A maker of heavy jobbing and repair parts needs a vertical knee milling machine. Its work is flat faces, slots and inclined faces on steel and iron pieces, in batches of one to fifty. One operator stands in front, sets up, cuts and measures, over two shifts a day. He changes speed and feed often and moves every axis both by power and by hand. The shop is unheated, with chips, oil mist and flood coolant. The coolant must be collected and reused, chips kept off the operator, and an emergency stop kept within his reach.

The machine takes the shop's existing tool holders (7:24 taper, size 50, M24 pull thread) and its clamps for 18 mm T-slots. It comes with a vice that can be turned on the table. We will build 40 machines a year.

| Item | Target or limit |
|---|---|
| Clamping area | at least 1300 x 350 mm |
| Travel, lengthwise / crosswise / vertical | at least 900 / 280 / 350 mm |
| Spindle nose to table | from 50 mm or less to at least 450 mm |
| Cutter fed down by hand, table standing | at least 70 mm |
| Inclined faces without tilting the work | 30° to either side |
| Vice opening | at least 250 mm |
| Workpiece | 250 kg |
| Steel removed, 160 mm face mill at 100 m/min | 150 cm³/min |
| Spindle speeds | 40 to 1400 rpm, neighbours no more than 35% apart |
| Lengthwise feed | 30 to 1000 mm/min; rapid at least 2500 mm/min |
| Flatness of a milled face | 0.03 mm over 300 mm |
| Space, with full table travel | 3600 wide, 3100 deep, 2600 mm high |
| Mass with vice | no more than 5500 kg |
| Supply | 380 V, three phases, 50 Hz, fused at 50 A |

The designer's answer:

## What the cut demands

I take 3 J/mm³ for steel. 150 cm³/min is 2500 mm³/s, so the cutter needs 7.5 kW. At 100 m/min that is 7500 / 1.67 = 4.5 kN at its edge. A 160 mm mill then turns at about 200 rpm and needs 360 Nm. With five gear meshes at about 98% each, an 11 kW motor delivers 9.9 kW.

The lift carries knee, saddle, table, vice and work, which I estimate at 2.2 t, plus downward cutting force. I size it for 32 kN.

## Where the power comes from

| Choice | Taken | Set aside |
|---|---|---|
| Spindle motor | Flanged to the column's back | On the head: a 560 mm motor on the cover at 2243 mm ends above 2800 mm; the limit is 2600 |
| Speed change | Sliding gears | Variable-frequency motor on one ratio: it gives 72 Nm, or 144 Nm if run at double speed and geared 2:1; the cut needs 360 |
| Feed | One 3 kW motor and gearbox, with a clutch for each axis | A fixed-speed motor for each axis: each would need its own feed gearbox |
| Table screw | Travels with the table through nuts in the saddle | Screw fixed in the saddle: 900 mm of travel plus 121 mm of nuts exceeds the saddle's 924 mm |

## Eighteen speeds through one hatch

From 40 to 1400 rpm is a ratio of 35. Twelve speeds leave steps of 38% even when perfectly spaced, so I use 3 x 3 x 2 = 18. After a first pair of 23/47 the groups are 27/63, 32/58, 37/53; then 24/66, 38/52, 53/37; then 22/78, 69/31. The result is 31 to 1590 rpm, with steps of 20 to 29%.

In each triple cluster the largest gear sits in the middle. The second largest must slide past the largest one's mate, so it has at least five teeth fewer. In the first group this leaves 1.5 mm between the tips. Rims are hobbed singly and pressed onto a seat with flats. In one piece, the cluster would need run-out grooves for the hob and longer shafts.

The five shafts stand on one bearing plate and enter the column from behind as a cartridge. The hatch has a radius of 168 mm and the largest wheel 160 mm, so 8 mm remain. A dial, a ring and a knob on one axis each shift one cluster, with the spindle stopped.

## A head that tilts around its own drive

The output shaft lies on the swivel axis. Its 38/38 mitre pair therefore stays in mesh at any tilt. The head turns on a 450 mm spigot, and stops at 45° also allow ordinary chamfers. Four M16 bolts hold it in a ring slot of 566 mm diameter. At 50 kN each and a friction of 0.15 they hold 4 x 50 x 0.15 x 0.283 = 8.5 kNm. The cut, up to 640 mm below the axis with the quill out, asks for 4.5 x 0.64 = 2.9 kNm.

The quill moves 80 mm. The knee makes the large depth moves, so the quill can stay short in stroke: 324 of its 404 mm remain in the head's bore when it is out. The spindle slides through a splined mitre with its own bearings, which keeps gear forces off the spindle bearings. A double-row roller bearing of 100 mm bore sits at the nose, with two angular-contact bearings of 80 mm bore above.

## Lifting the knee and moving the table

The lift screw is Tr55x6 and runs in a bronze nut on a pedestal. At a friction of 0.1, 32 kN needs about 117 Nm. A 3:1 reduction makes that 39 Nm at a clutch rated 63 Nm. At rapid the screw turns at 164 rpm and takes 2.0 kW. Its lead angle is 2.1° against a friction angle of nearly 6°, so the knee stays up without power.

At the top of the travel only 58 of the nut's 90 mm are engaged. Pressure is then 32,000 / (π x 52 x 3 x 9.7) = 6.7 MPa, moderate for bronze at feed rates. At rapid the thread slides at 27 m/min, too fast for that pressure: a longer nut or a slower rapid must be worked out. At the bottom, the screw's foot enters a well through the base and stops 5 mm above the floor.

Table and saddle use Tr40x6 screws. Their clutches, of the same type, slip at about 22 kN of table force, well above the cut's 4.5 kN. Eighteen feeds run from 24 to 1240 mm/min, and rapid bypasses the feed box at 2960 mm/min. The knee moves at a third of these rates.

Taper gibs of 1:100 take up play in all three slides: 1 mm along the gib closes 0.01 mm.

## Forty machines a year: materials and processes

| Pieces | Material | Process | What it asks of the shape |
|---|---|---|---|
| Column, knee, saddle, table, head | Cast iron GJL-300 | Full-mould casting, machined; slideways ground or scraped | Openings through which sand fills and leaves the rooms |
| Base, gearbox housings, large covers | Cast iron | Full-mould casting, milled | Raised pads for joint faces |
| Wiring box and cover, lever box | Cast iron | Sand casting | 1.1° draft |
| Nut bracket under the saddle | Ductile iron | Sand casting, bored | A rib behind the bosses |
| Spur gears | 16MnCr5 | Hobbed, case-hardened | Free run-out for the hob |
| Bevel gears | 16MnCr5 | Turned, teeth milled on five axes, case-hardened | A hub or the bore to grip |
| Gearbox shafts, spindle, quill | 42CrMo4 | Turned, hardened, ground | Shoulders for bearings |
| Feed and lift screws / nuts | C45 / bronze CuSn12 | Turned | Nuts with screwed flanges |
| Shift forks | Steel S235 | Laser-cut | Flat profiles |
| Doors, guard | Steel DC01, 1.9 mm | Laser-cut, folded | Bend radius equal to thickness |

Full-mould casting suits 40 hollow columns a year. A foam model is cut for each, and no lasting pattern or set of core boxes is needed. The column's walls are 18 mm thick and the knee's 14 mm.

Motors, pumps, bearings, clutches, coupling, switchgear, lamps and standard screws are bought.

## Coolant, chips and stopping

The hollow base is the coolant tank and its rim a tray with three strainers. A hose drains the table's slots and end troughs into it, but coolant that runs off the front of table or saddle, off the table's back beyond the base's sides, or off the vice's front end falls outside the tray, so I count full collection as missed. Before release, gutters round table and saddle and a drip tray under the vice must lead it back into the base; they and their hoses have to be worked out around the levers and the moving slides. The model still lacks these gutters, the drip tray and their hoses. A folded guard with a polycarbonate window hangs from the head on four links. Emergency stops sit on column and saddle. They drop the contactors and clutches, and a spring brake stops the spindle motor.

## Building it up

1. Bolt the column to the base.
2. Insert the gearbox cartridge; add forks, rear cover, motor and speed box.
3. Wire the empty knee inside, then fit its shafts, clutches and lift. Set it on the column, bolt down the pedestal, and add strips, gib and feed box.
4. Add saddle, table drive, table, screw and end brackets.
5. Build the head on the bench and mount it; add guard and vice.
6. Fit the prewired switchgear, the controls, pumps, remaining wiring, pipes and doors.

## Check against the brief

| Target | Verdict |
|---|---|
| Clamping area | Met: 1460 x 400 mm between the end troughs |
| Travels | Lengthwise 1000 and vertical 420 mm: met. Crosswise 320 mm: met on the bare table; missed with the vice's long axis pointing at the column, about 210 mm. Power feed ends 10 mm before the stops crosswise and vertically, and lengthwise where the trip dogs are set |
| Nose to table | Met: 29 mm with the quill out, to 529 mm with it in; the drive keys stand 12.5 mm lower |
| Hand depth | Stroke met: 80 mm. The quill is fed by its 84 mm dial, with no crank, so the hand force in a cut is to be tested |
| Inclined faces | Met: 45° each way |
| Vice opening | Met: 280 mm |
| Workpiece | Lift met by calculation, with 300 kg of work; the table's droop under it at the ends of travel is to be tested |
| Steel removal | Power met: 9.9 kW against 7.5; chatter to be tested |
| Speeds | Met: 31 to 1590 rpm, largest step 29% |
| Feeds | Met: 24 to 1240 mm/min; rapid 2960 |
| Flatness | To be tested |
| Space | Met: about 3250 x 2750 x 2360 mm |
| Mass | Met: 4550 kg with vice |
| Supply | Met: 22 + 6.6 + 0.3 + 0.3 + 1.3 = 30.5 A |
| Tool holders, clamps | Met: 7:24 taper no. 50, M24 drawbar, three 18 mm T-slots |
| Emergency stop in reach | Met: on the saddle's front, 840 to 1260 mm above the floor |
| Two shifts, unheated shop | Not shown: life of gears, bearings and nuts, and the oil's cold start, have to be worked out |

Trade-offs I accept, except that vice, low-speed torque, bare screw ends and guard stay open:

- **Vice:** it reaches 370 mm behind the table's centre, which comes within 260 mm of the column. A quarter turn of the vice, or the table near its right end, restores the full travel. For 280 mm without that, it must reach over 70 mm less behind, or the buyer, whose answer isn't in yet, must agree to the turn.
- **Low-speed torque:** I limit the spindle to 1400 Nm, so the full 9.9 kW is available only above about 68 rpm. At 1400 Nm the 22-tooth pinion sees 8970 / (25 x 4 x 0.33) = 272 MPa. Full power at 31 rpm would bring about 590 MPa, and no device prevents it. Before release, a slipping clutch or shear pin set to 1400 Nm must be worked into the output shaft.
- **Table ends:** at full travel the table's centre is 38 mm beyond the saddle. With 300 kg at the end of the clamping area, the dovetail's far end holds down 300 x 9.81 x 0.768 / 0.924 = 2.4 kN, and about 0.2 kN more for the table's own weight, little for cast iron; droop is to be tested.
- **Table screw:** a keyway runs along its whole thread, so wear of the bronze nuts must be watched. Its ends turn bare beyond the brackets, for about 200 mm on the left and 50 mm on the right, and must get covers.
- **Guard:** it has no switch, and the spindle can run with it raised. Before release, it must get a safety switch that stops the spindle and keeps it from starting while the guard's lower edge is above the spindle nose. Below that the spindle must be free to run, because a high table or the vice can keep the guard from coming fully down. How the switch's cable follows the tilting head, and where its terminals go when the strips already fill their rail, has to be worked out. Until then I count keeping chips off the operator as missed.
- **Crosswise by hand:** of the 2.2 t on the lift, the knee's casting is 0.3 t. The other 1.9 t at a friction of 0.15 need 2.8 kN, or about 8 Nm at the cross screw. That is 170 N at the edge of its 96 mm dial, but 60 N at the rim of a 265 mm handwheel. So this screw has the same wheel as the table, which idles under power, and every axis can be moved by hand. The wheel goes without its handle, which the knee's 300 mm crank, 200 mm beside it, would strike. The crank's arm stands far enough out to pass 7 mm in front of the screw that holds the wheel, even with the crank pushed in.

design.py (build123d, millimetres) builds the pieces and their assembly, and ends with product, the parts list, where each made piece names the folder of its shop programs. Its other words: bodies: what moves as one, the first standing still; joins: how the copies of a body hold; joints: a tree, each at 0 in the pose drawn; stops: copies that meet at the end of a range; loops: pins that close a linkage; couples: gears, screws, belts and cables; followers: pushed along until they touch; springs: their two ends; cables: drawn only; order: each copy with the way it comes from, and how far; show: about six seconds of the product at work; stands: false if it is held, hung or bolted down; mounted: what a wall, door or bench holds; yearly: how many are made in a year; spec: the ratings, loads, sizes and flows of such a product; drives: what moves each axis; tools: tool points with their payload; harnesses: wires and cables with their ends, holds and runs, cut to length; tolerances: datums, sizes and fits that matter, by piece. Part 1 of 7:

FILE: design.py
"""Vertical knee milling machine, table 1600 x 400.

Origin: on the floor, in the column's middle plane, under the face of its ways; the operator stands at -y.
Each unit has its sizes, then its pieces (make_...), then its assembly (fit_...). A screw or pin that is
fitted gives its holes to both pieces that it joins, so that mating holes stand once.
"""

from collections import defaultdict, namedtuple
from contextlib import contextmanager
from functools import cache, partial, wraps
from itertools import pairwise
from math import acos, atan, atan2, ceil, copysign, cos, degrees, hypot, pi, radians, sin, sqrt, tan

from build123d import *


# ================================================================ Fits, materials and standard sizes

RUN, SLIDE, END_PLAY = 0.06, 0.05, 0.2  # play of journals, of scraped ways, and along a shaft
SEAT, PRESS, PIN_GRIP = 0.015, 0.04, 0.02  # interference of bearing seats, pressed hubs and pins
BACKLASH, SPLINE_PLAY, SPLINE_CORNER, FLAT_PLAY = 0.04, 0.1, 0.3, 0.1  # backlash in modules, on each gear
DOVETAIL = 1 / tan(radians(55))
SHEET, PANEL, PLATE = 1.9, 3.04, 9.53

IRON, WAY_IRON, STEEL, MILD = "cast iron", "cast iron GJL-300", "steel C45", "mild steel S235"
ALLOY, GEAR_STEEL, SHEET_STEEL, BRONZE = "alloy steel 42CrMo4", "case-hardening steel 16MnCr5", "steel DC01", "bronze CuSn12"
GREEN, YELLOW, BLACK, GREY = "#5cc49b paint", "#e6cf78 paint", "black paint", "grey plastic"

PITCH = {4: 0.7, 5: 0.8, 6: 1, 8: 1.25, 10: 1.5, 12: 1.75, 16: 2, 20: 2.5, 24: 3, 30: 3.5}
CLEAR = {4: 4.5, 5: 5.5, 6: 6.6, 8: 9, 10: 11, 12: 13.5, 16: 17.5, 20: 22, 24: 26}
CAP_HEAD = {4: 7, 5: 8.5, 6: 10, 8: 13, 10: 16, 12: 18, 16: 24, 20: 30, 24: 36}
HEX_KEY = {4: 3, 5: 4, 6: 5, 8: 6, 10: 8, 12: 10, 16: 14, 20: 17, 24: 19}
HEXAGON = {5: (8, 3.5, 4.7), 6: (10, 4, 5.2), 10: (16, 6.4, 8.4), 12: (18, 7.5, 10.8), 16: (24, 10, 14.8), 20: (30, 12.5, 18), 24: (36, 15, 21.5)}  # flats, head, nut
SCREW_LENGTHS = (6, 8, 10, 12, 16, 20, 25, 30, 35, 40, 45, 50, 55, 60, 65, 70, 80, 90, 100, 110, 120, 130)
BEARINGS = {"6202": (15, 35, 11), "6308": (40, 90, 23), "6310": (50, 110, 27), "6016": (80, 125, 22), "7016": (80, 125, 22), "NN3020": (100, 150, 37)}
THRUST_BEARINGS = {"51105": (25, 42, 11), "51208": (40, 68, 19)}

X, Y, Z, HERE, SIDES = Vector(1, 0, 0), Vector(0, 1, 0), Vector(0, 0, 1), Location(), (-1, 1)
CUT, KEEP, STANDING = Mode.SUBTRACT, Mode.INTERSECT, (Align.CENTER, Align.CENTER, Align.MIN)

# ================================================================ Places and features


def at(x=0, y=0, z=0, way=Z, spin=0):
    """A place whose z looks along way."""
    across = Y if abs(way.X) > 0.9 else X
    return Plane((x, y, z), across - way * way.dot(across), way).location * Rot(0, 0, spin)


def axis_of(place, way=Z):
    return (place * Pos(way)).position - place.position


def numbers(vector):
    return [round(v, 4) + 0 for v in vector]


def span(size, middle=0):
    return middle - size / 2, middle + size / 2


def inset(ends, by):
    return ends[0] + by, ends[1] - by


def polar(r, angle, centre=(0, 0)):
    return centre[0] + r * cos(radians(angle)), centre[1] + r * sin(radians(angle))


def crossing(a, ra, b, rb):
    """The point that lies ra from a and rb from b, to the left of the line between them."""
    apart = hypot(b[0] - a[0], b[1] - a[1])
    return polar(ra, degrees(atan2(b[1] - a[1], b[0] - a[0]) + acos((apart ** 2 + ra ** 2 - rb ** 2) / (2 * apart * ra))), a)


def ring(d, count, start=0, centre=(0, 0)):
    return [polar(d / 2, start + 360 * k / count, centre) for k in range(count)]


def grid(us, vs):
    return [(u, v) for u in us for v in vs]


def rectangle(us, vs, r=0):
    return [(us[i], vs[k], r) for i, k in ((0, 0), (1, 0), (1, 1), (0, 1))]


def mirrored(half):
    return [*half, *[(-u, *rest) for u, *rest in half[::-1]]]


def outline(points):
    """A sketch from corners (u, v) or (u, v, radius)."""
    if sum(a[0] * b[1] - a[1] * b[0] for a, b in zip(points, [*points[1:], points[0]])) < 0:
        points = points[::-1]
    with BuildSketch() as sketch:
        Polygon(*[p[:2] for p in points], align=None)
        for u, v, r in [p for p in points if len(p) > 2 and p[2]]:
            fillet(sketch.vertices().sort_by_distance((u, v, 0))[0], r)
    return sketch.sketch


def folded(points, t):
    """The section of a bent sheet that lies to the left of these corners; its inside radius is its thickness."""
    corners = [Vector(*p) for p in points]
    ways = [(b - a).normalized() for a, b in zip(corners, corners[1:])]
    near, far = [], []
    for corner, before, after in zip(corners, [ways[0], *ways], [*ways, ways[-1]]):
        turn, other = before.cross(after).Z, corner + Z.cross(before + after) * (t / (1 + before.dot(after)))
        near.append((corner.X, corner.Y, (abs(turn) > 0.01) * t * (1 + (turn > 0))))
        far.append((other.X, other.Y, (abs(turn) > 0.01) * t * (1 + (turn < 0))))
    return near + far[::-1]


def bent_bar(points, d, radius, mode=Mode.ADD):
    with BuildLine(mode=Mode.PRIVATE) as line:
        FilletPolyline(*points, radius=radius)
    sweep(Plane(points[0], z_dir=Vector(points[1]) - points[0]) * Face(Wire.make_circle(d / 2)), line.wire(), mode=mode)


def oval(r, vs):
    with BuildSketch() as sketch:
        with Locations((0, sum(vs) / 2)):
            SlotCenterToCenter(vs[1] - vs[0], 2 * r, rotation=90)
    return sketch.sketch


def prism(axis, section, ends, mode=Mode.ADD, lean=(0, 0, 0)):
    """Extrudes a section along an axis; its coordinates are the other two, in the order x, y, z. lean: the taper of a gib."""
    plane, way = {"x": (Plane.YZ, X), "y": (Plane.XZ, Y), "z": (Plane.XY, Z)}[axis]
    sketch, run = outline(section) if isinstance(section, list) else section, (way + lean) * (ends[1] - ends[0])
    extrude(Pos(way * ends[0]) * (plane * sketch), run.length, run.normalized(), mode=mode)


def block(xs, ys, zs, mode=Mode.ADD, r=0):
    prism("z", rectangle(xs, ys, r), zs, mode)


def rod(places, d, length, mode=Mode.ADD):
    with Locations(places):
        Cylinder(d / 2, length, align=STANDING, mode=mode)


def turned(points, mode=Mode.ADD, place=HERE):
    """Revolves corners (r, z) about the z of a place."""
    revolve(place * (Plane.XZ * outline(points)), Axis(place.position, axis_of(place)), mode=mode)


def stepped(start, *steps, bore=0, edge=0.5):
    """A turned piece from z = start, through steps (diameter, up to z), with both ends chamfered."""
    side = [(d / 2, z) for (d, end), begin in zip(steps, [start, *[end for _, end in steps]]) for z in (begin, end)]
    (r0, z0), (r1, z1) = side[0], side[-1]
    if edge:
        side = [(r0 - edge, z0), (r0, z0 + edge), *side[1:-1], (r1, z1 - edge), (r1 - edge, z1)]
    turned([(bore / 2, z0), *side, (bore / 2, z1)])


def hexagon(flats):
    return ring(flats / cos(pi / 6), 6)


def tooth_gap(module, teeth, over=0.0):
    """The gap between two involute teeth of 20 degrees, on the x axis, carried on by over beyond the tips."""
    pitch = module * teeth / 2
    base, root, tip = pitch * cos(radians(20)), pitch - 1.25 * module, pitch + module + over

    def flank(r):
        pressure = acos(min(1, base / r))
        return polar(r, degrees((pi / 2 + BACKLASH) / teeth + tan(pressure) - pressure - tan(radians(20)) + radians(20)))

    foot = base if base > root + 0.1 * module else root
    corner = [(root, 0.35 * module), (root + 0.2 * module, 0.5 * module)] if foot > root + 0.4 * module else [flank(root)] * (foot > root)
    return corner + [flank(r) for r in (foot, 0.6 * foot + 0.4 * tip, tip)]


def gap_edges(half):
    other = [(u, -v) for u, v in half]
    edges = [Edge.make_line(half[0], other[0])]
    for side in (half, other):
        edges += [Edge.make_three_point_arc(*side[-3:])] + [Edge.make_line(a, b) for a, b in zip(side, side[1:-2])]
    return edges


def spur_teeth(module, teeth, ends, turn=0):
    """A toothed disc with a tooth on the x axis, or turned from it."""
    half = tooth_gap(module, teeth)
    tip, corner = hypot(*half[-1]), degrees(atan2(half[-1][1], half[-1][0]))
    pitch = [*gap_edges(half), Edge.make_three_point_arc(*[polar(tip, a) for a in (corner, 180 / teeth, 360 / teeth - corner)])]
    prism("z", Face(Wire([edge.rotate(Axis.Z, turn + 360 * (k + 0.5) / teeth) for k in range(teeth) for edge in pitch])), ends)


Bevel = namedtuple("Bevel", "module teeth mate face")


def bevel_rim(gear):
    """A bevel gear's rim as (r, z) from the cones' apex: under the toe, tip of the toe, tip of the heel, under the heel."""
    cone, length = atan(gear.teeth / gear.mate), gear.module * hypot(gear.teeth, gear.mate) / 2
    heel = [(gear.module * (gear.teeth / 2 + k * cos(cone)), gear.module * (gear.mate / 2 - k * sin(cone))) for k in (1, -1.6)]
    toe = [(r * (1 - gear.face / length), z * (1 - gear.face / length)) for r, z in heel[::-1]]
    return [(round(r, 2), round(z, 2)) for r, z in toe + heel]


def bevel_gear(gear, bore, back, hub, gaps=None):
    """Blank and teeth of a straight bevel gear; hub: its corners (r, z) behind the back face."""
    rim, cone = bevel_rim(gear), atan(gear.teeth / gear.mate)
    turned([(bore / 2, rim[0][1]), *rim, (rim[-1][0], back), *hub, (bore / 2, hub[-1][1])])
    virtual, length = gear.teeth / cos(cone), gear.module * hypot(gear.teeth, gear.mate) / 2
    half, sections = tooth_gap(gear.module, virtual, 0.15 * gear.module), []
    for k in (1.03, 0.97 - gear.face / length):
        side = [(k * (u - gear.module * virtual / 2), k * v) for u, v in half]
        gap = Wire([*gap_edges(side), Edge.make_line(side[-1], (side[-1][0], -side[-1][1]))])
        sections.append(Rot(0, degrees(cone), 0) * Pos(0, 0, k * length) * gap)
    gap = Solid.make_loft(sections, ruled=True)
    add([gap.rotate(Axis.Z, 360 * (k + 0.5) / gear.teeth) for k in gaps or range(gear.teeth)], mode=CUT)


def splined(size, shaft=False):
    """The section of a straight spline to ISO 14: (count, minor, major, width). It is centred by its flanks, and the play comes off the shaft."""
    count, minor, major, width = size
    with BuildSketch() as sketch:
        with PolarLocations(major / 4, count):
            RectangleRounded(major / 2, width - shaft * SPLINE_PLAY, SPLINE_CORNER)
        Circle(minor / 2 - shaft * SPLINE_PLAY)
        if shaft:
            Circle(major / 2 - SPLINE_CORNER, mode=KEEP)
    return sketch.sketch


def cut_splines(size, ends):
    prism("z", outline(rectangle(span(size[2] + 2), span(size[2] + 2))) - splined(size, True), ends, CUT)


TICK_D, TICK_DEPTH, TICK_L = 1.191, 0.35, 5


def tick_spots(d, count):
    return ring(d + TICK_D - 2 * TICK_DEPTH, count, 180 / count)


# ================================================================ The lists of pieces and of their holes

Hole = namedtuple("Hole", "place d depth kind pitch")  # the place's z looks out of the metal; kind: drill, flat, ream, bore, tap, port (tapped through) or tick
PIECES, BLANKS, TEETH, TOOTH_TURN, HOLES, PLACES = {}, {}, {}, {}, defaultdict(dict), defaultdict(list)


def core_size(d, pitch):
    return round(d - pitch + 0.01, 1) if d - pitch < 13 else round(2 * (d - pitch)) / 2


def drilled(hole):
    sizes = [(hole.d, hole.depth)] + [(core_size(hole.d, hole.pitch), hole.depth + 2 * hole.pitch)] * (hole.kind == "tap")
    return [Solid.make_cylinder(d / 2, depth, Plane(hole.place * Pos(0, 0, -depth))) for d, depth in sizes]


@cache
def piece(name):
    """A piece's body, less the holes that its fastenings ask for."""
    blank = BLANKS[name]()
    with BuildPart() as part:
        add(blank)
        if HOLES[name]:
            add([tool for hole in HOLES[name].values() for tool in drilled(hole)], mode=CUT)
    return part.part


def listed(name, entry):
    def register(body, *sizes):
        PIECES[name], BLANKS[name] = entry, partial(body, *sizes)
        return wraps(body)(partial(piece, name))
    return register


def made(name, material, finish="steel", **more):
    return listed(name, {"folder": name.lower().replace(" ", "_").replace("-", "_"), "material": material, "finish": finish, **more})


def bought(name, what, finish="steel", **more):
    return listed(name, {"bought": what, "finish": finish, **more})


def thread(d, pitch, start, end, male=True, place=HERE, **hand):
    return {"male": male, "d": d, "pitch": pitch, "from": numbers((place * Pos(0, 0, start)).position), "to": numbers((place * Pos(0, 0, end)).position), **hand}


def hole(name, places, d, depth, kind="drill", pitch=0):
    """Holes in a piece, in its own coordinates."""
    for place in [places] if isinstance(places, Location) else places:
        key = tuple(round(v, 1) + 0 for v in (*(place * Pos(0, 0, -depth / 2)).position, *map(abs, axis_of(place)), d))
        HOLES[name].setdefault(key, Hole(place, d, depth, kind, pitch or (PITCH[d] if kind in ("tap", "port") else 0)))


def ticks(name, d, z, count):
    """The marks of a dial, along its rim from the face at z."""
    hole(name, [at(*spot, z, -Z) for spot in tick_spots(d, count)], TICK_D, TICK_L, "tick")


def with_threads(name):
    """A piece's entry; a bought one, and one that takes a screw through a nut, also lists its tapped holes."""
    tapped = [thread(h.d, h.pitch, 0, -h.depth, False, h.place) for h in HOLES[name].values() if h.pitch and ("bought" in PIECES[name] or name == "Base")]
    return {**PIECES[name], "threads": PIECES[name].get("threads", []) + tapped} if tapped else PIECES[name]


def copies(name):
    return [place * piece(name) for place in PLACES[name]]


# ================================================================ Assembly: bodies, joins, joints and order

BODIES, ORDER, SIDEWAYS, BACK = defaultdict(list, frame=[]), [[]], "sideways", Rot(180, 0, 0)
JOINS, JOINTS, STOPS, COUPLES, LOOPS, FOLLOWERS, SPRINGS, CABLES = ([] for _ in range(8))


def kind_of(copy):
    return copy.rpartition("-")[0]


def place_of(copy):
    return PLACES[kind_of(copy)][int(copy.rpartition("-")[2]) - 1]


def join(first, second, how):
    JOINS.append([first, second, how])


def stop(joint, value, *between):
    STOPS.append({"joint": joint, "at": value, "between": between})


class Unit:
    """A frame of reference on one body. A way is where a piece comes from: one move or a list of moves, from its place outward."""

    def __init__(self, frame=HERE, body="frame"):
        self.frame, self.body = frame, body

    def on(self, place):
        return Unit(self.frame * place, self.body)

    def point(self, *spot):
        return numbers((self.frame * Pos(*spot)).position)

    def end(self, place, out=0):
        """Where a hose leaves, and which way."""
        return [self.body, numbers((self.frame * place * Pos(0, 0, out)).position), numbers(axis_of(self.frame * place))]

    def joint(self, name, kind, place=HERE, limits=None, axis=Z, **more):
        """A body that moves on this one; gives its unit, at the place."""
        frame = self.frame * place
        JOINTS.append({"name": name, "type": kind, "on": self.body, "moves": name, "at": numbers(frame.position), "axis": numbers(axis_of(frame, axis)),
                       **({"range": limits} if limits else {}), **more})
        return Unit(frame, name)

    def step(self, what, way, **more):
        moves = [axis_of(self.frame, move) for move in (way if isinstance(way, list) else [way])]
        path = {"path": [numbers(move) for move in moves]} if len(moves) > 1 else {"from": numbers(moves[0].normalized()), "travel": round(moves[0].length, 1)}
        ORDER[-1].append({"put": what, **path, **more})

    @contextmanager
    def bench(self, name, way, **more):
        """What is fitted within is built aside, and then brought in along the way."""
        ORDER.append([])
        yield self
        steps = ORDER.pop()
        ORDER[-1].append({"group": name, "steps": steps})
        self.step(["@" + name], way, **more)

    def copy(self, name, place=HERE):
        PLACES[name].append(self.frame * place)
        BODIES[self.body].append(f"{name}-{len(PLACES[name])}")
        return BODIES[self.body][-1]

    def fit(self, name, place=HERE, way=200, **joined):
        """Puts one copy in; a number for the way is the travel along the place's z."""
        copy = self.copy(name, place)
        self.step([copy], axis_of(place) * way if isinstance(way, (int, float)) else way)
        for how, other in joined.items():
            join(copy, other, how)
        return copy

    def fit_all(self, name, places, way):
        fitted = [self.copy(name, place) for place in places]
        self.step(fitted, axis_of(places[0]) * way if isinstance(way, (int, float)) else way)
        return fitted

    def fit_round(self, name, places, way):
        """A ring of pieces, each of which comes in from its own side."""
        middle = sum((place.position for place in places), Vector()) / len(places)
        return [self.fit(name, place, [way, (place.position - middle).normalized() * 300 + way / 2]) for place in places]

    def hole(self, copy, places, *sizes):
        for place in [places] if isinstance(places, Location) else places:
            hole(kind_of(copy), place_of(copy).inverse() * self.frame * place, *sizes)

    def screws(self, face, spots, d, through, into, sink=0, wall=0, head="ISO4762", then=(), length=0):
        """Screws at spots of a joint face. through: (copy, thickness) from that face outward; wall: the thickness, if it is tapped right through."""
        places, level = [face * Pos(*spot) for spot in spots], 0
        for copy, thickness in through:
            level += thickness
            self.hole(copy, [place * Pos(0, 0, level) for place in places], CLEAR[d], thickness)
        if sink:
            self.hole(through[-1][0], [place * Pos(0, 0, level) for place in places], CAP_HEAD[d] + 2, sink, "flat")
        grip = level - sink
        length = length or next(size for size in SCREW_LENGTHS if size >= grip + (min(1.2 * d, wall) if wall else 1.4 * d))
        self.hole(into, places, d, *((wall, "port") if wall else (length - grip + 2 * PITCH[d], "tap")))
        seats, way = [place * Pos(0, 0, grip) for place in places], axis_of(face) * (length + sink + 2)
        if then is SIDEWAYS:
            return self.fit_round(screw(head, d, length), seats, way)
        return self.fit_all(screw(head, d, length), seats, [way, *then])

    def bolts(self, face, spots, d, through):
        """Screws that end in nuts behind the face."""
        places, level = [face * Pos(*spot) for spot in spots], 0
        for copy, thickness in through:
            level += thickness
            self.hole(copy, [place * Pos(0, 0, level) for place in places], CLEAR[d], thickness)
        length = next(size for size in SCREW_LENGTHS if size >= level + 1.2 * d)
        self.fit_all(screw("ISO4762", d, length), [place * Pos(0, 0, level) for place in places], length + 2)
        return self.fit_all(nut(d), [place * Rot(180, 0, 0) for place in places], length)

    def pin(self, place, d, length, *through, then=()):
        """A pin that is driven in at a place, flush, through these copies."""
        for copy in through:
            self.hole(copy, place, d - PIN_GRIP, length, "ream")
        size = max(size for size in (*range(10, 33, 2), *range(35, 101, 5)) if size <= length)
        pin = self.fit(dowel(d, size), place * Pos(0, 0, -(length + size) / 2), [axis_of(place) * (length + 2), *then])
        for copy in through:
            join(pin, copy, "press")
        return pin

    def cross_pin(self, z, d, across, hub, shaft, way=X, then=()):
        return self.pin(at(*(way * (across / 2) + Z * z), way), d, across, hub, shaft, then=then)

    def peg(self, place, d, length, depth, into, then=()):
        """A pin that stands out of a face."""
        self.hole(into, place, d - (PIN_GRIP if d > 6 else SEAT), depth, "ream")
        return self.fit(dowel(d, length), place * Pos(0, 0, -depth), [axis_of(place) * (depth + 5), *then], press=into)

    def set_screw(self, z, d, inner, outer, hub, way=X):
        """A set screw through a hub of diameter outer, onto a shaft of diameter inner."""
        length = max(size for size in SCREW_LENGTHS if size <= min((outer - inner) / 2, 4 * d))
        self.hole(hub, at(*(way * (outer / 2) + Z * z), way), d, (outer - inner) / 2 + 3, "port")
        return self.fit(screw("ISO4026", d, length), at(*(way * (inner / 2 + length) + Z * z), way), (outer - inner) / 2 + 5)

    def screw_in(self, name, place, into, depth, kind="port", way=60):
        """A piece that goes into a tapped hole by its own thread."""
        size = PIECES[name]["threads"][0]
        self.hole(into, place, size["d"], depth, kind, size["pitch"])
        return self.fit(name, place, way)

    def bearing(self, number, z, shaft, outside, housing, way):
        """A rolling bearing from z up: its inner ring on this body's shaft, its outer ring in a housing on the body outside."""
        inner, outer = bearing_rings(number)
        rings = [self.copy(inner, at(z=z)), Unit(self.frame, outside).copy(outer, at(z=z))]
        self.step(rings, Z * way)
        join(rings[0], shaft, "press")
        join(rings[1], housing, "press")
        return rings


def meshed(place, teeth, mate):
    """The place, turned by less than a pitch so that a gear on it meshes with the copy mate."""
    other, count = place_of(mate), TEETH[kind_of(mate)][1]
    alike = axis_of(place).dot(axis_of(other))
    there, back = other.inverse() * place, place.inverse() * other
    there, back = (there.position, back.position) if abs(alike) > 0.5 else (axis_of(there), axis_of(back))
    phase = atan2(there.Y, there.X) * count / (2 * pi) * (-1 if alike < -0.5 else 1) + atan2(back.Y, back.X) * teeth / (2 * pi)
    return place * Rot(0, 0, (phase % 1 - 0.5) * 360 / teeth)


def line_up(wheel, mate):
    """Turns a wheel's teeth on its hub, so that the mate slides in as the machine stands."""
    turn = axis_of(place_of(wheel).inverse() * meshed(place_of(wheel), TEETH[kind_of(wheel)][1], mate), X)
    TOOTH_TURN[kind_of(wheel)] = round(degrees(atan2(turn.Y, turn.X)), 2)
    BLANKS[kind_of(wheel)] = partial(BLANKS[kind_of(wheel)], turn=TOOTH_TURN[kind_of(wheel)])


def joint_axis(name):
    return Vector(next(joint["axis"] for joint in JOINTS if joint["name"] == name))


def gears(follows, wheel, drive, pinion):
    """Couples two joints through a pair of gears."""
    own, other = axis_of(place_of(wheel)), axis_of(place_of(pinion))
    sense = own.dot(joint_axis(follows)) * other.dot(joint_axis(drive)) * (1 if own.dot(other) < -0.5 else -1)
    COUPLES.append({"follows": follows, "drive": drive, "ratio": round(sense) * TEETH[kind_of(pinion)][1] / TEETH[kind_of(wheel)][1], "between": [wheel, pinion]})


def keyed(follows, hub, drive, shaft):
    """Couples two joints through a sliding key or spline."""
    COUPLES.append({"follows": follows, "drive": drive, "ratio": round(joint_axis(follows).dot(joint_axis(drive))), "between": [hub, shaft]})


def cable(d, *ends, finish="black rubber"):
    """A hose or pipe through its points; the last one is given as it leaves that end."""
    body, spot, way = ends[-1]
    CABLES.append({"d": d, "finish": finish, "through": [*ends[:-1], [body, spot, [-v + 0 for v in way]]]})


def step_of(name, steps):
    """The list of steps that puts a copy or builds a group, and its number there."""
    for k, step in enumerate(steps):
        found = (steps, k) if name in step.get("put", [step.get("group")]) else step_of(name, step.get("steps", ()))
        if found:
            return found


@contextmanager
def ahead_of(name):
    """What is fitted within goes before this copy or group in the order."""
    steps, k = next(filter(None, (step_of(name, steps) for steps in ORDER)))
    later, steps[k:] = steps[k:], []
    ORDER.append(steps)
    yield
    ORDER.pop().extend(later)


FRAME = Unit()

# ================================================================ Standard parts


def screw_body(head, d, length):
    with BuildPart() as part:
        rod(at(way=-Z), d, length)
        if head == "ISO4017":
            prism("z", hexagon(HEXAGON[d][0]), (0, HEXAGON[d][1]))
        elif head == "ISO4762":
            stepped(0, (CAP_HEAD[d], d), edge=0.3)
            prism("z", hexagon(HEX_KEY[d]), (d / 2, d), CUT)
        else:
            prism("z", hexagon(d / 2), (-d / 2, 0), CUT)
    return part.part


def nut_body(d, flats, height):
    with BuildPart() as part:
        prism("z", hexagon(flats), (0, height))
        rod(HERE, d, height, CUT)
    return part.part


def tube_body(bore, d, length, edge=0):
    with BuildPart() as part:
        stepped(0, (d, length), bore=bore, edge=edge)
    return part.part


def stepped_body(bore, start, *steps):
    with BuildPart() as part:
        stepped(start, *steps, bore=bore)
    return part.part


@cache
def screw(head, d, length):
    name = {"ISO4762": "Cap screw", "ISO4017": "Bolt", "ISO4026": "Set screw"}[head] + f" M{d}x{length}"
    bought(name, f"{head} M{d}x{length}", "blackened steel")(screw_body, head, d, length)
    return name


@cache
def nut(d):
    bought(f"Nut M{d}", f"ISO4032 M{d}", "blackened steel")(nut_body, d, HEXAGON[d][0], HEXAGON[d][2])
    return f"Nut M{d}"


@cache
def dowel(d, length):
    bought(f"Pin {d}x{length}", f"ISO2338 {d}x{length}")(tube_body, 0, d, length, 0.5)
    return f"Pin {d}x{length}"


@cache
def bearing_rings(number):
    bore, d, width = BEARINGS[number]
    what = {"7016": "spindle ball bearing 7016 AC P4, 80 x 125 x 22, matched", "NN3020": "double-row spindle roller bearing NN3020 P4, 100 x 150 x 37"}.get(number, f"BEARING {number}")
    names, split = (f"Bearing {number} inner ring", f"Bearing {number} outer ring"), bore + 0.32 * (d - bore)
    bought(names[0], what)(tube_body, bore, split, width)
    bought(names[1], what)(tube_body, split + RUN, d, width)
    return names


@cache
def thrust_washers(number):
    bore, d, height = THRUST_BEARINGS[number]
    names, what = (f"Thrust {number} housing washer", f"Thrust {number} shaft washer"), f"axial ball bearing {number}, {bore} x {d} x {height}"
    bought(names[0], what)(tube_body, bore + 2, d, height / 2)
    bought(names[1], what)(tube_body, bore, d - 1, height / 2)
    return names


def fit_thrust(turning, number, place, outside, way):
    """A thrust bearing whose housing washer lies at the place."""
    fixed, moving = thrust_washers(number)
    washers = [Unit(turning.frame, outside).copy(fixed, place), turning.copy(moving, place * Pos(0, 0, THRUST_BEARINGS[number][2] / 2))]
    turning.step(washers, way)
    return washers


LOCK_NUTS = {25: (1.5, 38, 7), 80: (2, 105, 15), 100: (2, 130, 18)}  # pitch, outside, height


def lock_nut_body(d):
    _, outside, height = LOCK_NUTS[d]
    with BuildPart() as part:
        stepped(0, (min(outside - 7, d + 14), 2), (outside, height), bore=d, edge=0)
        with PolarLocations(outside / 2, 4):
            Box(5, 0.1 * outside, height, align=STANDING, mode=CUT)
    return part.part


@cache
def lock_nut(d):
    pitch, _, height = LOCK_NUTS[d]
    bought(f"Lock nut M{d}", f"self-locking slotted nut M{d}x{pitch}", threads=[thread(d, pitch, 0, height, False)])(lock_nut_body, d)
    return f"Lock nut M{d}"


CIRCLIP_BORE, CIRCLIP_T, CIRCLIP_SLOT = 53, 2, 2.15


@bought("Circlip", "shaft circlip DIN 471 56 x 2, groove 53 x 2.15", "blackened steel", material="spring steel", grams=12, flexible=True)
def make_circlip():
    with BuildPart() as part:
        rod(at(y=1), CIRCLIP_BORE + 9, CIRCLIP_T)
        block(span(17), (-CIRCLIP_BORE / 2 - 6.5, 0), (0, CIRCLIP_T), r=2)
        rod(HERE, CIRCLIP_BORE, CIRCLIP_T, CUT)
        block(span(7), (-CIRCLIP_BORE, 0), (0, CIRCLIP_T), CUT)
        rod([at(x, -CIRCLIP_BORE / 2 - 3.5) for x in span(12)], 2.5, CIRCLIP_T, CUT)
    return part.part


BUSH_WALL = 2.5


@cache
def bush(bore, length):
    name = f"Bush {bore}x{length}"
    bought(name, f"oil-filled bronze sleeve bearing {bore} x {bore + 2 * BUSH_WALL:g} x {length}", "bronze", material="sintered bronze")(tube_body, bore, bore + 2 * BUSH_WALL + PRESS, length, 0.5)
    return name


def fit_bush(unit, place, bore, length, into, wall=0, then=()):
    """A bush that is pressed in flush at a place."""
    unit.hole(into, place, bore + 2 * BUSH_WALL, wall or length, "bore")
    return unit.fit(bush(bore, length), place * Pos(0, 0, -length), [axis_of(place) * (length + 2), *then], press=into)


T_SLOTS = {12: (19, 8, 20), 18: (30, 12, 30)}  # ISO 299, by the throat: width and height of the head room, depth of the floor


def t_slot(throat, middle=0, top=0):
    """The section of a T-slot as (across, height)."""
    wide, high, deep = T_SLOTS[throat]
    half = [(throat / 2, 0), (throat / 2, high - deep), (wide / 2, high - deep), (wide / 2, -deep)]
    return [(middle + u, top + v) for u, v in mirrored(half)]


def t_bolt_body(d, length, neck, head, height):
    with BuildPart() as part:
        block(span(head), span(head), (-height, 0), r=2)
        rod(at(z=neck), d, length - neck)
        if neck:
            block(span(NECK_W), span(NECK_W), (0, neck))
    return part.part


@cache
def t_bolt(d, length, neck=0):
    name, what = (f"Necked T-bolt M{d}x{length}", "T-head bolt with square neck") if neck else (f"T-bolt M{d}x{length}", "T-slot bolt DIN 787")
    bought(name, f"{what} M{d}x{length}", "blackened steel", threads=[thread(d, PITCH[d], max(length / 3, neck + 4), length)])(t_bolt_body, d, length, neck, *{10: (18, 7), 16: (28, 10)}[d])
    return name


NECK_W, NECK_L, NECK_SLOT_DEPTH = 16.5, 24, 8


def neck_slot(circle, angle):
    """The slot under a swivel's flange that keeps a T-bolt's neck from turning."""
    return [(*polar(v, angle + 90, polar(u, angle)), r) for u, v, r in rectangle(span(30, circle / 2), span(NECK_W + 0.3), 5)]


Spring = namedtuple("Spring", "wire outer coils free fitted")
GLAND_H, SENSOR_L, SENSOR_GAP, OVERRUN = 24, 45, 3, 10  # a sensor trips so far before the stop


def gland(unit, place, into, wall):
    """Gives a hose's or pipe's way out through a gland."""
    unit.screw_in("Gland", place, into, wall)
    return [unit.end(place, -wall - 2), unit.end(place, GLAND_H)]


def fit_sensor(unit, tag, tip, into, mouth, wall, name="Limit sensor"):
    unit.hole(into, tip * Pos(0, 0, -mouth), 12, wall, "port", 1)
    lead(unit, tag, unit.fit(name, tip, 50), tip * BACK * Pos(0, 0, SENSOR_L))


def gland_body(d, bore):
    with BuildPart() as part:
        stepped(-10, (d, 0), (d + 2, GLAND_H))
        prism("z", hexagon(d + 4), (0, 6))
        rod(at(z=-10), bore, GLAND_H + 10, CUT)
    return part.part


make_gland = bought("Gland", "conduit fitting M20x1.5", "zinc steel", grams=40, threads=[thread(20, 1.5, 0, -10)])(gland_body, 20, 15)


def plug_body(d, length, flats, height):
    with BuildPart() as part:
        rod(at(way=-Z), d, length)
        prism("z", hexagon(flats), (0, height))
    return part.part


make_drain_plug = bought("Drain plug", "drain plug M20x1.5 with seal", threads=[thread(20, 1.5, 0, -12)])(plug_body, 20, 12, 27, 9)
make_filler = bought("Filler", "oil filler breather M20x1.5", "dark grey paint", grams=80, threads=[thread(20, 1.5, 0, -12)])(stepped_body, 0, -12, (20, 0), (30, 10), (56, 24))
make_sight_glass = bought("Sight glass", "oil sight glass M36x1.5", "chrome", grams=70, threads=[thread(36, 1.5, 0, -10)])(stepped_body, 0, -10, (36, 0), (56, 4), (40, 6))
make_oil_nipple = bought("Oil nipple", "oil nipple M10x1", "brass", threads=[thread(10, 1, 0, -6)])(stepped_body, 0, -6, (10, 0), (13, 4), (5, 7), (6.5, 11))
make_door_switch = bought("Door switch", "inductive safety switch M12x1, 24 V, for a door interlock, with jam nut", "chrome", grams=30, threads=[thread(12, 1, 0, -SENSOR_L)])(stepped_body, 0, -SENSOR_L, (12, 0))
make_sensor = bought("Limit sensor", "proximity switch M12x1, 24 V, 4 mm, flush, with jam nut", "chrome", grams=30, threads=[thread(12, 1, 0, -SENSOR_L)])(stepped_body, 0, -SENSOR_L, (12, 0))


@bought("Lifting eye", "lifting eye M30, 3.2 t", "zinc steel", threads=[thread(30, PITCH[30], 0, -45)])
def make_lifting_eye():
    with BuildPart() as part:
        stepped(-45, (30, 0), (65, 14))
        with Locations(at(z=55, way=Y)):
            Torus(42, 12)
    return part.part


def block_body(xs, ys, zs, r=0):
    with BuildPart() as part:
        block(xs, ys, zs, r=r)
    return part.part


WIPER_L, WIPER_H, WIPER_T, OIL_WAY_D = 128, 19, 6, 5
make_wiper = bought("Way wiper", "way wiper, steel back with a lip, 128 x 19", "black paint", grams=60)(block_body, span(WIPER_L), (0, WIPER_H), (0, WIPER_T))


def fit_wiper(unit, place, slide):
    unit.screws(place, grid(span(90), (12,)), 5, [(unit.fit("Way wiper", place, 30), WIPER_T)], slide)


def oiler(unit, place, into, depth):
    """An oil nipple on a drilling that leads to a way."""
    unit.hole(into, place, OIL_WAY_D, depth)
    unit.screw_in("Oil nipple", place, into, 8, "tap", 20)


PLUNGER_L, BALL_D, BALL_OUT = 16, 5, 1.5


@bought("Plunger body", "spring plunger with ball, M8, 16 long, 30 N", "blackened steel", threads=[thread(8, PITCH[8], 0, PLUNGER_L)])
def make_plunger_body():
    with BuildPart() as part:
        rod(HERE, 8, PLUNGER_L)
        rod(HERE, BALL_D + RUN, BALL_D + 1, CUT)
        prism("z", hexagon(4), (PLUNGER_L - 3, PLUNGER_L), CUT)
    return part.part


@bought("Plunger ball", PIECES["Plunger body"]["bought"])
def make_plunger_ball():
    with BuildPart() as part:
        Sphere(BALL_D / 2)
    return part.part


def fit_detent(unit, name, place, wall, into, notched):
    """A ball plunger whose mouth is at the place, and whose ball lies in a notch."""
    unit.hole(into, place * Pos(0, 0, wall), 8, wall + 1, "port")
    ball = unit.joint(name, "slide", place * Pos(0, 0, BALL_D / 2 - BALL_OUT), [0, BALL_OUT]).copy("Plunger ball")
    unit.step([unit.copy("Plunger body", place), ball], axis_of(place) * (wall + 5))
    FOLLOWERS.append({"joint": name, "between": [ball, notched], "toward": -1})
    return [ball, notched]


# ================================================================ Cables, and the standard parts that hold and join them

Cable = namedtuple("Cable", "kind d colours")
PHASE_CORES, SIGNAL_CORES = ("brown", "black", "grey", "green-yellow"), ("brown", "blue", "black", "white", "grey")
MAINS_CABLE, MOTOR_CABLE = Cable("4G10 oil-resistant cable", 16.6, PHASE_CORES), Cable("4G1.5 oil-resistant flexible cable", 8, PHASE_CORES)
SPINDLE_CABLE = Cable("4G6 oil-resistant cable with a pair for the brake", 16, (*PHASE_CORES, "white 1.5 mm2", "red 1.5 mm2"))
PAIR_CABLE = Cable("2x0.75 oil-resistant cable", 5.6, SIGNAL_CORES[:2])
SENSOR_CABLE, DOOR_CABLE, JOYSTICK_CABLE = [Cable(f"{cores}x0.34 PUR cable", d, SIGNAL_CORES[:cores]) for cores, d in ((3, 4.7), (4, 5.2), (5, 5.6))]
SPINDLE_AMPS, FEED_AMPS, PUMP_AMPS, BRAKE_AMPS, MAINS_AMPS, CLUTCH_AMPS, LAMP_AMPS, COIL_AMPS, SIGNAL_AMPS = 22, 6.6, 0.3, 0.3, 30, 0.8, 1.7, 0.2, 0.02
PORT_THREAD, SEAL_Z, SOCKET_L, ELBOW_R, SMALL_CONDUIT, LARGE_CONDUIT = 10, (14, GLAND_H), 20, 30, 14, 20
PASSAGES = {}  # through each gland and fitting: the places that the wires pass, and last the one where it grips


def conduit_d(bore):
    """The outside of a plastic-coated flexible steel conduit."""
    return round(1.3 * bore + 1, 1)


def cable_gland_body(d, grip):
    with BuildPart() as part:
        add(gland_body(d, grip))
        rod(at(z=-PORT_THREAD), d - 5, PORT_THREAD + SEAL_Z[0], CUT)
    return part.part


def cable_gland(name, d, grip, what):
    PASSAGES[name] = [at(z=sum(SEAL_Z) / 2)]
    return bought(name, f"strain relief gland M{d}x1.5 for {what}", "zinc steel", grams=3 * d, threads=[thread(d, 1.5, 0, -PORT_THREAD)])(cable_gland_body, d, grip)


make_small_gland = cable_gland("Cable gland M16", 16, MOTOR_CABLE.d, "a cable of 8")
make_twin_gland = cable_gland("Cable gland M20", 20, 2 * PAIR_CABLE.d, "two cables of 5.6")
make_large_gland = cable_gland("Cable gland M25", 25, SPINDLE_CABLE.d, "a cable of 16")
make_mains_gland = cable_gland("Mains gland", 32, MAINS_CABLE.d, "a cable of 17")
make_conduit_gland = cable_gland("Conduit gland", 32, conduit_d(SMALL_CONDUIT), "a flexible conduit of 19")


def fitting_body(d, bore, socket):
    """A bend leads from the thread to a socket that lies off its axis."""
    with BuildPart() as part:
        rod(at(way=-Z), d, PORT_THREAD)
        prism("z", hexagon(d + 6), (0, 6))
        if socket.position.Y:
            bend = [(0, 0, -PORT_THREAD), (0, 0, socket.position.Z), tuple((socket * Pos(0, 0, 1)).position)]
            bent_bar(bend, d, ELBOW_R)
        rod(socket * Pos(0, 0, -4), conduit_d(bore) + 4, SOCKET_L + 4)
        if socket.position.Y:
            bent_bar(bend, d - 5, ELBOW_R, CUT)
        else:
            rod(at(z=-PORT_THREAD), d - 5, PORT_THREAD + socket.position.Z, CUT)
        rod(socket, conduit_d(bore), SOCKET_L, CUT)
    return part.part


@cache
def conduit_fitting(bore, elbow=False):
    d, name = {SMALL_CONDUIT: 20, LARGE_CONDUIT: 25}[bore], f"Conduit {'elbow' if elbow else 'fitting'} {bore}"
    socket = at(0, -ELBOW_R - 5, ELBOW_R + 8, -Y) if elbow else at(z=10)
    PASSAGES[name] = [at(0, *polar(ELBOW_R, 45, (-ELBOW_R, 8)))] * elbow + [socket * Pos(0, 0, SOCKET_L / 2)]
    what = f"{'swivelling elbow' if elbow else 'straight'} fitting M{d}x1.5 for flexible conduit, bore {bore}"
    bought(name, what, "zinc steel", grams=4 * d + 50 * elbow, threads=[thread(d, 1.5, 0, -PORT_THREAD)])(fitting_body, d, bore, socket)
    return name


TUBE_L, TUBE_WALL = 400, 1.5
make_cable_bush = bought("Cable bush", "smooth-bore bush M20x1.5", "brass", threads=[thread(20, 1.5, 0, -PORT_THREAD)])(stepped_body, 15, -PORT_THREAD, (20, 0), (24, 3))


@cache
def cable_tube(d):
    bought(f"Cable tube {d}", f"rigid conduit {d} x {TUBE_WALL}, {TUBE_L} long", GREY, material="PVC")(tube_body, d - 2 * TUBE_WALL, d - RUN, TUBE_L, 0.4)
    return f"Cable tube {d}"


def fit_cable_bush(unit, place, into, wall):
    """Gives the way out through it."""
    unit.screw_in("Cable bush", place, into, wall, way=20)
    return [unit.point(*(place * Pos(0, 0, z)).position) for z in (-wall, 3)]


def fit_cable_tube(unit, d, y, z, into, half, wall, corners):
    """It crosses a casting, and is sealed into both walls; gives the way through it, between the x of two corners."""
    unit.hole(into, [at(side * half, y, z, X * side) for side in SIDES], d, wall + 2, "bore")
    unit.fit(cable_tube(d), at(-TUBE_L / 2, y, z, X), TUBE_L + 10, glue=into)
    return [unit.point(x, y, z) for x in corners]


MOUNT_W, MOUNT_H, MOUNT_FOOT, MOUNT_SCREW_Y, CLIP_T = 12, 8, 3.5, -11, 2


@bought("Tie mount", "screw-on saddle for a cable tie of 4.8", "black plastic", material="PA66")
def make_tie_mount():
    with BuildPart() as part:
        block(span(MOUNT_W), (MOUNT_SCREW_Y - 5, 0), (0, MOUNT_FOOT), r=2)
        block(span(MOUNT_W), span(MOUNT_W), (0, MOUNT_H))
        block(span(MOUNT_W), span(MOUNT_W / 2), (0, MOUNT_H / 2), CUT)
    return part.part


def clip_eye(d):
    """The cable's place, from the clip's screw."""
    return at(-d / 2 - 8, 0, d / 2 + CLIP_T, Y)


def clip_body(d):
    with BuildPart() as part:
        block((clip_eye(d).position.X, 6), span(MOUNT_W), (0, CLIP_T), r=1)
        for size, mode in ((d + 2 * CLIP_T - 0.2, Mode.ADD), (d, CUT)):
            rod(clip_eye(d) * Pos(0, 0, 0.5 - MOUNT_W / 2 - (mode is CUT)), size, MOUNT_W - 1 + 2 * (mode is CUT), mode)
    return part.part


@cache
def cable_clip(d):
    name = f"Cable clip {ceil(d)}"
    bought(name, f"rubber-lined P-clip {ceil(d)} for M5", "zinc steel")(clip_body, d)
    return name


LUG_T, LUG_BARREL, STUD_FLANGE, TERMINAL_DEPTH = 1.5, 8, 2, 9.5
# By the screw: lug, washer, their outside, the barrel's
LUGS = {10: ("Earth lug", "Lock washer", 18, 8), 6: ("Ring lug M6", "Lock washer M6", 11, 7), 5: ("Ring lug M5", "Lock washer M5", 10, 5)}


def lug_body(d, outside, barrel):
    with BuildPart() as part:
        rod(HERE, outside, LUG_T)
        block((-outside, 0), span(barrel - 2), (0, LUG_T))
        rod(at(2 - outside, 0, barrel / 2, -X), barrel, LUG_BARREL + 2)
        rod(HERE, d + 0.5, LUG_T, CUT)
    return part.part


for _d, (_lug, _washer, *_sizes) in LUGS.items():
    bought(_lug, f"crimped ring lug M{_d}", "brass")(lug_body, _d, *_sizes)
    bought(_washer, f"serrated lock washer DIN 6798 for M{_d}", "zinc steel")(tube_body, _d + 0.5, _sizes[0], LUG_T)
make_earth_stud = bought("Earth stud", "flanged weld stud M6 x 12 for earthing, kept free of paint", "copper", material="steel",
                         threads=[thread(6, PITCH[6], STUD_FLANGE, STUD_FLANGE + 12)])(stepped_body, 0, 0, (14, STUD_FLANGE), (6, STUD_FLANGE + 12))


def fit_lug(unit, tag, place, d, net="PE", on="", **more):
    """A lug between two serrated washers, of which the lower bites through to bare metal; the wire leaves toward -x. Gives the seat for the screw or nut."""
    lug, washer, outside, barrel = LUGS[d]
    stack = [unit.fit(name, place * Pos(0, 0, k * LUG_T), 30) for k, name in enumerate((washer, lug, washer))]
    terminals(unit, tag, on or stack[0], [place * at(-outside - LUG_BARREL, 0, LUG_T + barrel / 2, -X)], "1", f"ring M{d}", names=net, drawn=stack[1], **more)
    return place * Pos(0, 0, len(stack) * LUG_T)


def fit_earth_screw(unit, tag, place, into, net="PE"):
    unit.hole(into, place, 6, TERMINAL_DEPTH, "tap")
    unit.fit(screw("ISO4017", 6, 12), fit_lug(unit, tag, place, 6, net, into), 30)


def fit_earth_stud(unit, tag, place, sheet):
    unit.fit(nut(6), fit_lug(unit, tag, place * Pos(0, 0, STUD_FLANGE), 6, on=unit.fit("Earth stud", place, 30, weld=sheet)), 30)


# ================================================================ Terminals and harnesses

Pin = namedtuple("Pin", "end mark place words")  # the place's z looks the way that the wire leaves
PINS, LEADS, HARNESSES, ENTRY_D, ENTRY_DEPTH, DROP, SAME_BREAKOUT, SHORT_LEG = defaultdict(dict), {}, [], 7, 6, 20, 24, 96


def facing(x, y, z, way, along):
    """A place on a face that looks that way, with its y along a cable."""
    return Plane((x, y, z), along.cross(way), way).location


def row_of(place, count, pitch):
    return [place * Pos(pitch * (k - (count - 1) / 2), 0) for k in range(count)]


def terminals(unit, tag, copy, places, marks, by="ferrule", end="", names="", **more):
    """Lists terminals of a copy under its tag, by their marks or by other names; those of one end are wired as one bunch."""
    for name, mark, place in zip((names or marks).split(), marks.split(), places):
        PINS[tag][name] = Pin(end or tag, mark, unit.frame * place, {"on": copy, "by": by, **more})


def entries(unit, copy, place, count, pitch):
    """The wire entries of a row of terminals, along a place's x."""
    places = row_of(place, count, pitch)
    unit.hole(copy, places, min(pitch - 1, ENTRY_D), ENTRY_DEPTH)
    return places


def lead(unit, tag, copy, place):
    """The cable with which a bought unit comes."""
    LEADS[tag] = Pin(tag, "", unit.frame * place, {"on": copy, "by": "lead"})


def strip_terminals(unit, tag, copy, place, half, level, ways, pitch, side_in):
    """The ways of a terminal strip, numbered along it, each with an entry "in" and an entry "out"; half: from its middle to these."""
    for side, title in ((side_in, "in"), (-side_in, "out")):
        places, first = entries(unit, copy, place * at(0, side * half, level, Y * side), count_of(ways), pitch), 0
        for group, nets in ways.items():
            taken = range(first, first := first + len(nets.split()))
            terminals(unit, f"{tag} {group} {title}", copy, [places[k] for k in taken], " ".join(str(k + 1) for k in taken), names=nets, fitted_in_place=True)

def count_of(ways):
    return len(" ".join(ways.values()).split())


class Harness:
    """Terminals are given as "tag.mark mark", or as "tag" alone where they are named after their nets. A hold is known by the copy that holds."""

    def __init__(self, name, colour):
        self.name, self.colour, self.ends, self.holds, self.legs, self.singles, self.cables = name, colour, defaultdict(dict), {}, [], [], []

    def pins(self, nets, given):
        tag, _, names = given.partition(".")
        pins = [LEADS[tag]._replace(mark=str(k + 1)) if tag in LEADS else PINS[tag][name] for k, name in enumerate((names or nets).split())]
        for pin in pins:
            self.ends[pin.end][pin.mark] = pin
        return pins

    def wires(self, nets, first, second, mm2=0.75, amps=SIGNAL_AMPS, kind="flex"):
        for net, *pins in zip(nets.split(), self.pins(nets, first), self.pins(nets, second), strict=True):
            colour = "green-yellow" if net.endswith("PE") else "white-blue" if net == "0V" else self.colour
            self.singles.append([net, *[f"{pin.end}.{pin.mark}" for pin in pins], f"{mm2} mm2 {colour} {kind}", 0 if net.endswith("PE") else amps])

    def cable(self, cable, nets, first, second, *amps):
        """amps: core by core; the last holds for the rest."""
        near, far, amps = self.pins(nets, first), self.pins(nets, second), amps or [SIGNAL_AMPS]
        cores = [[net, a.mark, b.mark, colour, 0 if net == "PE" else amps[min(k, len(amps) - 1)]] for k, (net, a, b, colour) in enumerate(zip(nets.split(), near, far, cable.colours, strict=True))]
        self.cables.append({"kind": cable.kind, "d": cable.d, "from": near[0].end, "to": far[0].end, "cores": cores})

    def cable_to_lugs(self, cable, mm2, nets, lugs, second, *amps):
        """Where its jacket ends, the cores go on one by one."""
        self.cable(cable, nets, "jacket", second, *amps)
        for (net, mark, _, colour, current), lug in zip(self.cables[-1]["cores"], lugs, strict=True):
            self.singles.append([net, f"jacket.{mark}", f"{lug}.{self.pins(net, lug)[0].mark}", colour if "mm2" in colour else f"{mm2} mm2 {colour}", current])
            self.run("jacket", lug)

    def hold(self, key, unit, place, **how):
        """The bundle passes the place along its z; without a piece that holds it, this is a breakout."""
        self.holds[key] = {**how, "at": numbers((unit.frame * place).position), "along": numbers(axis_of(unit.frame * place))}
        return key

    def tie(self, unit, place, d, into, wall=0, then=(), length=0):
        """A bundle of this size is tied to a mount at the place."""
        mount = unit.fit("Tie mount", place, [axis_of(place) * 20, *then])
        unit.screws(place, [(0, MOUNT_SCREW_Y)], 4, [(mount, MOUNT_FOOT)], into, wall=wall, then=then, length=length)
        return self.hold(mount, unit, place * at(z=MOUNT_H + d / 2, way=Y), tie=mount)

    def clip(self, unit, place, d, into):
        """A P-clip whose screw is at the place."""
        clip = unit.fit(cable_clip(d), place, 30)
        unit.screws(place, [(0, 0)], 5, [(clip, CLIP_T)], into)
        return self.hold(clip, unit, place * clip_eye(d), by=clip)

    def port(self, unit, name, place, into, wall):
        """A gland or a conduit's fitting in a wall; gives the way out through it."""
        fitting, (*bend, grip) = unit.screw_in(name, place, into, wall, way=20), PASSAGES[name]
        return [*[unit.point(*(place * spot).position) for spot in (at(z=-wall), *bend)], self.hold(fitting, unit, place * grip, by=fitting)]

    def spot(self, key):
        """Where an end or a hold is, and the way that it looks."""
        if key in self.holds:
            return Vector(self.holds[key]["at"]), Vector(self.holds[key]["along"])
        places = [pin.place for pin in self.ends[key].values()]
        return sum((place.position for place in places), Vector()) / len(places), axis_of(places[0])

    def points(self, via):
        return [self.spot(item)[0] if isinstance(item, str) else Vector(item) for item in via]

    def taut(self, via):
        """The length that just lies smooth between two holds."""
        points = self.points(via)
        ways = [way * copysign(1, way.dot(b - a)) for way, (a, b) in zip((self.spot(via[0])[1], self.spot(via[-1])[1]), (points[:2], points[-2:]))]
        length = Edge.make_spline(points, ways).length
        return ceil(length + 1 + (length - (points[-1] - points[0]).length) / 10)

    def run(self, *via, cut=None, **how):
        """Ends and holds in turn, and the points between them; cut: the free length from each to the next, where it isn't pulled taut."""
        for start, end in pairwise(k for k, item in enumerate(via) if isinstance(item, str)):
            leg = list(via[start:end + 1])
            self.legs.append((leg, self.taut(leg) if cut is None else cut, how))

    def dress(self, *via, **how):
        """A run that is bent by hand, or lies in a duct; its length follows from its points."""
        self.run(*via, cut=0, **how, **({} if "in" in how else {"dressed": True}))

    def fan_out(self, hub, keys, **how):
        """A trunk along the line of the breakout hub, which each end's wires leave square."""
        (start, along), drops = self.spot(hub), []
        for key in keys:
            spot, out = self.spot(key)
            corner = spot + out * max(DROP, (start - spot).dot(out))
            drops.append(((corner - start).dot(along), key, corner))
        for side in SIDES:
            last, passed, row = hub, 0, sorted((drop for drop in drops if (drop[0] > 0) == (side > 0)), key=lambda drop: abs(drop[0]))
            for reach, key, corner in row:
                if abs(reach - passed) > SAME_BREAKOUT and key != row[-1][1]:
                    self.dress(last, last := self.hold(f"to {key}", FRAME, at(*(start + along * reach), along)), **(how if abs(reach) > SHORT_LEG else {}))
                    passed = reach
                bend = [numbers(corner)] * ((corner - self.spot(last)[0]).length > DROP - 1)
                self.dress(last, *bend, key, **(how if abs(reach - passed) > SHORT_LEG else {}))

    def stretches(self, via):
        return [(b - a).length for a, b in pairwise(self.points(via))]

    def join_legs(self):
        """A breakout at which only two hand-laid runs meet is a plain corner. The joined run belongs to a duct if that takes most of it."""
        for key in [key for key, hold in self.holds.items() if len(hold) == 2]:
            legs = [leg for leg in self.legs if key in (leg[0][0], leg[0][-1])]
            if len(legs) == 2 and all("in" in how or "dressed" in how for *_, how in legs):
                first, second = [via if via[0] == key else via[::-1] for via, *_ in legs]
                how = max(legs, key=lambda leg: max(self.stretches(leg[0])))[2]
                via = [*first[:0:-1], self.holds.pop(key)["at"], *second[1:]]
                mostly = max(self.stretches(via)) > sum(self.stretches(via)) * 2 / 3
                self.legs = [leg for leg in self.legs if leg not in legs] + [(via, 0, how if mostly else {"dressed": True})]

    def entry(self, after):
        self.join_legs()
        ends = {}
        for key, pins in self.ends.items():
            (spot, out), words = self.spot(key), next(iter(pins.values())).words
            spread = {} if key in LEADS or "drawn" in words else {"pins": {mark: numbers(pin.place.position) for mark, pin in pins.items()}}
            ends[key] = {**words, "at": numbers(spot), "out": numbers(out), **spread}
        runs = [{"via": [via[0], length, *via[1:]], **how} for via, length, how in self.legs]
        return {"name": self.name, "after": after, "ends": ends, "holds": self.holds, "runs": runs, "wires": self.singles, "cables": self.cables}


@contextmanager
def harness(name, colour="blue", after=""):
    """It is laid after that copy, or else once the pieces that are fitted within are there."""
    loom = Harness(name, colour)
    yield loom
    HARNESSES.append(loom.entry(after or ORDER[-1][-1]["put"][0]))


# ================================================================ Motors and bevel gears

Motor = namedtuple("Motor", "flange flange_t spigot circle screw shaft shaft_l key d length box terminal marks entry gland")  # entry: the side of the box, along x
MAIN_MOTOR = Motor(350, 15, 250, 300, 16, 42, 110, 12, 260, 560, 165, 6, "U1 V1 W1 PE B1 B2", -1, "Cable gland M25")  # IEC 160M B5, with its brake
FEED_MOTOR = Motor(160, 14, 110, 130, 8, 28, 60, 8, 165, 320, 100, 5, "U1 V1 W1 PE", 1, "Cable gland M16")  # IEC 100L B14
FIN_H, ROTOR_IN, TERMINAL_BOX_Z = 0.1, 60, 60  # the fins' height is a part of the frame's diameter
BOX_WALL, BOX_LID_T = 10, 4


def box_mouth(motor):
    """The joint face of a motor's terminal box."""
    return at(0, motor.d / 2 + motor.box / 2 - BOX_LID_T, -TERMINAL_BOX_Z - motor.box / 2, Y)


def motor_gland(motor):
    return box_mouth(motor) * at(motor.entry * motor.box / 2, 0, -round(0.16 * motor.box), X * motor.entry)


def motor_terminals(motor):
    """They lie in a row across the box from the gland; PE is bonded to the case, and the others are insulated."""
    count = len(motor.marks.split())
    return row_of(box_mouth(motor) * at(-motor.entry * motor.box / 5, 0, -round(0.16 * motor.box) - 6, spin=90), count, (motor.box - 3 * BOX_WALL) // count)


def motor_case_body(motor):
    cowl, over, mouth, board = -0.7 * motor.length, motor.d * (1 + 2 * FIN_H), box_mouth(motor).position, motor_terminals(motor)[0].position
    outside, floor = (span(motor.box), span(motor.box, mouth.Z)), motor.d / 2 + 4
    with BuildPart() as part:
        turned([(0, -motor.length), (over / 2, -motor.length, 25), (over / 2, cowl), (0, cowl)])
        stepped(cowl, (motor.d, -motor.flange_t), (motor.flange, 0), (motor.spigot - RUN, 3.5), edge=0)
        with Locations(at(z=cowl)), PolarLocations(motor.d / 2, 20):
            Box(over - motor.d - 2, 4, -cowl - 5 * motor.screw, align=STANDING)
        prism("y", rectangle(*outside, 8), (motor.d / 3, mouth.Y))
        prism("y", rectangle(*[inset(ends, BOX_WALL) for ends in outside], 8), (floor, mouth.Y), CUT)
        block(span(3 * motor.terminal, board.X), (floor, board.Y), inset(outside[1], BOX_WALL))
        rod(at(z=-ROTOR_IN), motor.shaft + RUN, 2 * ROTOR_IN, CUT)
    return part.part
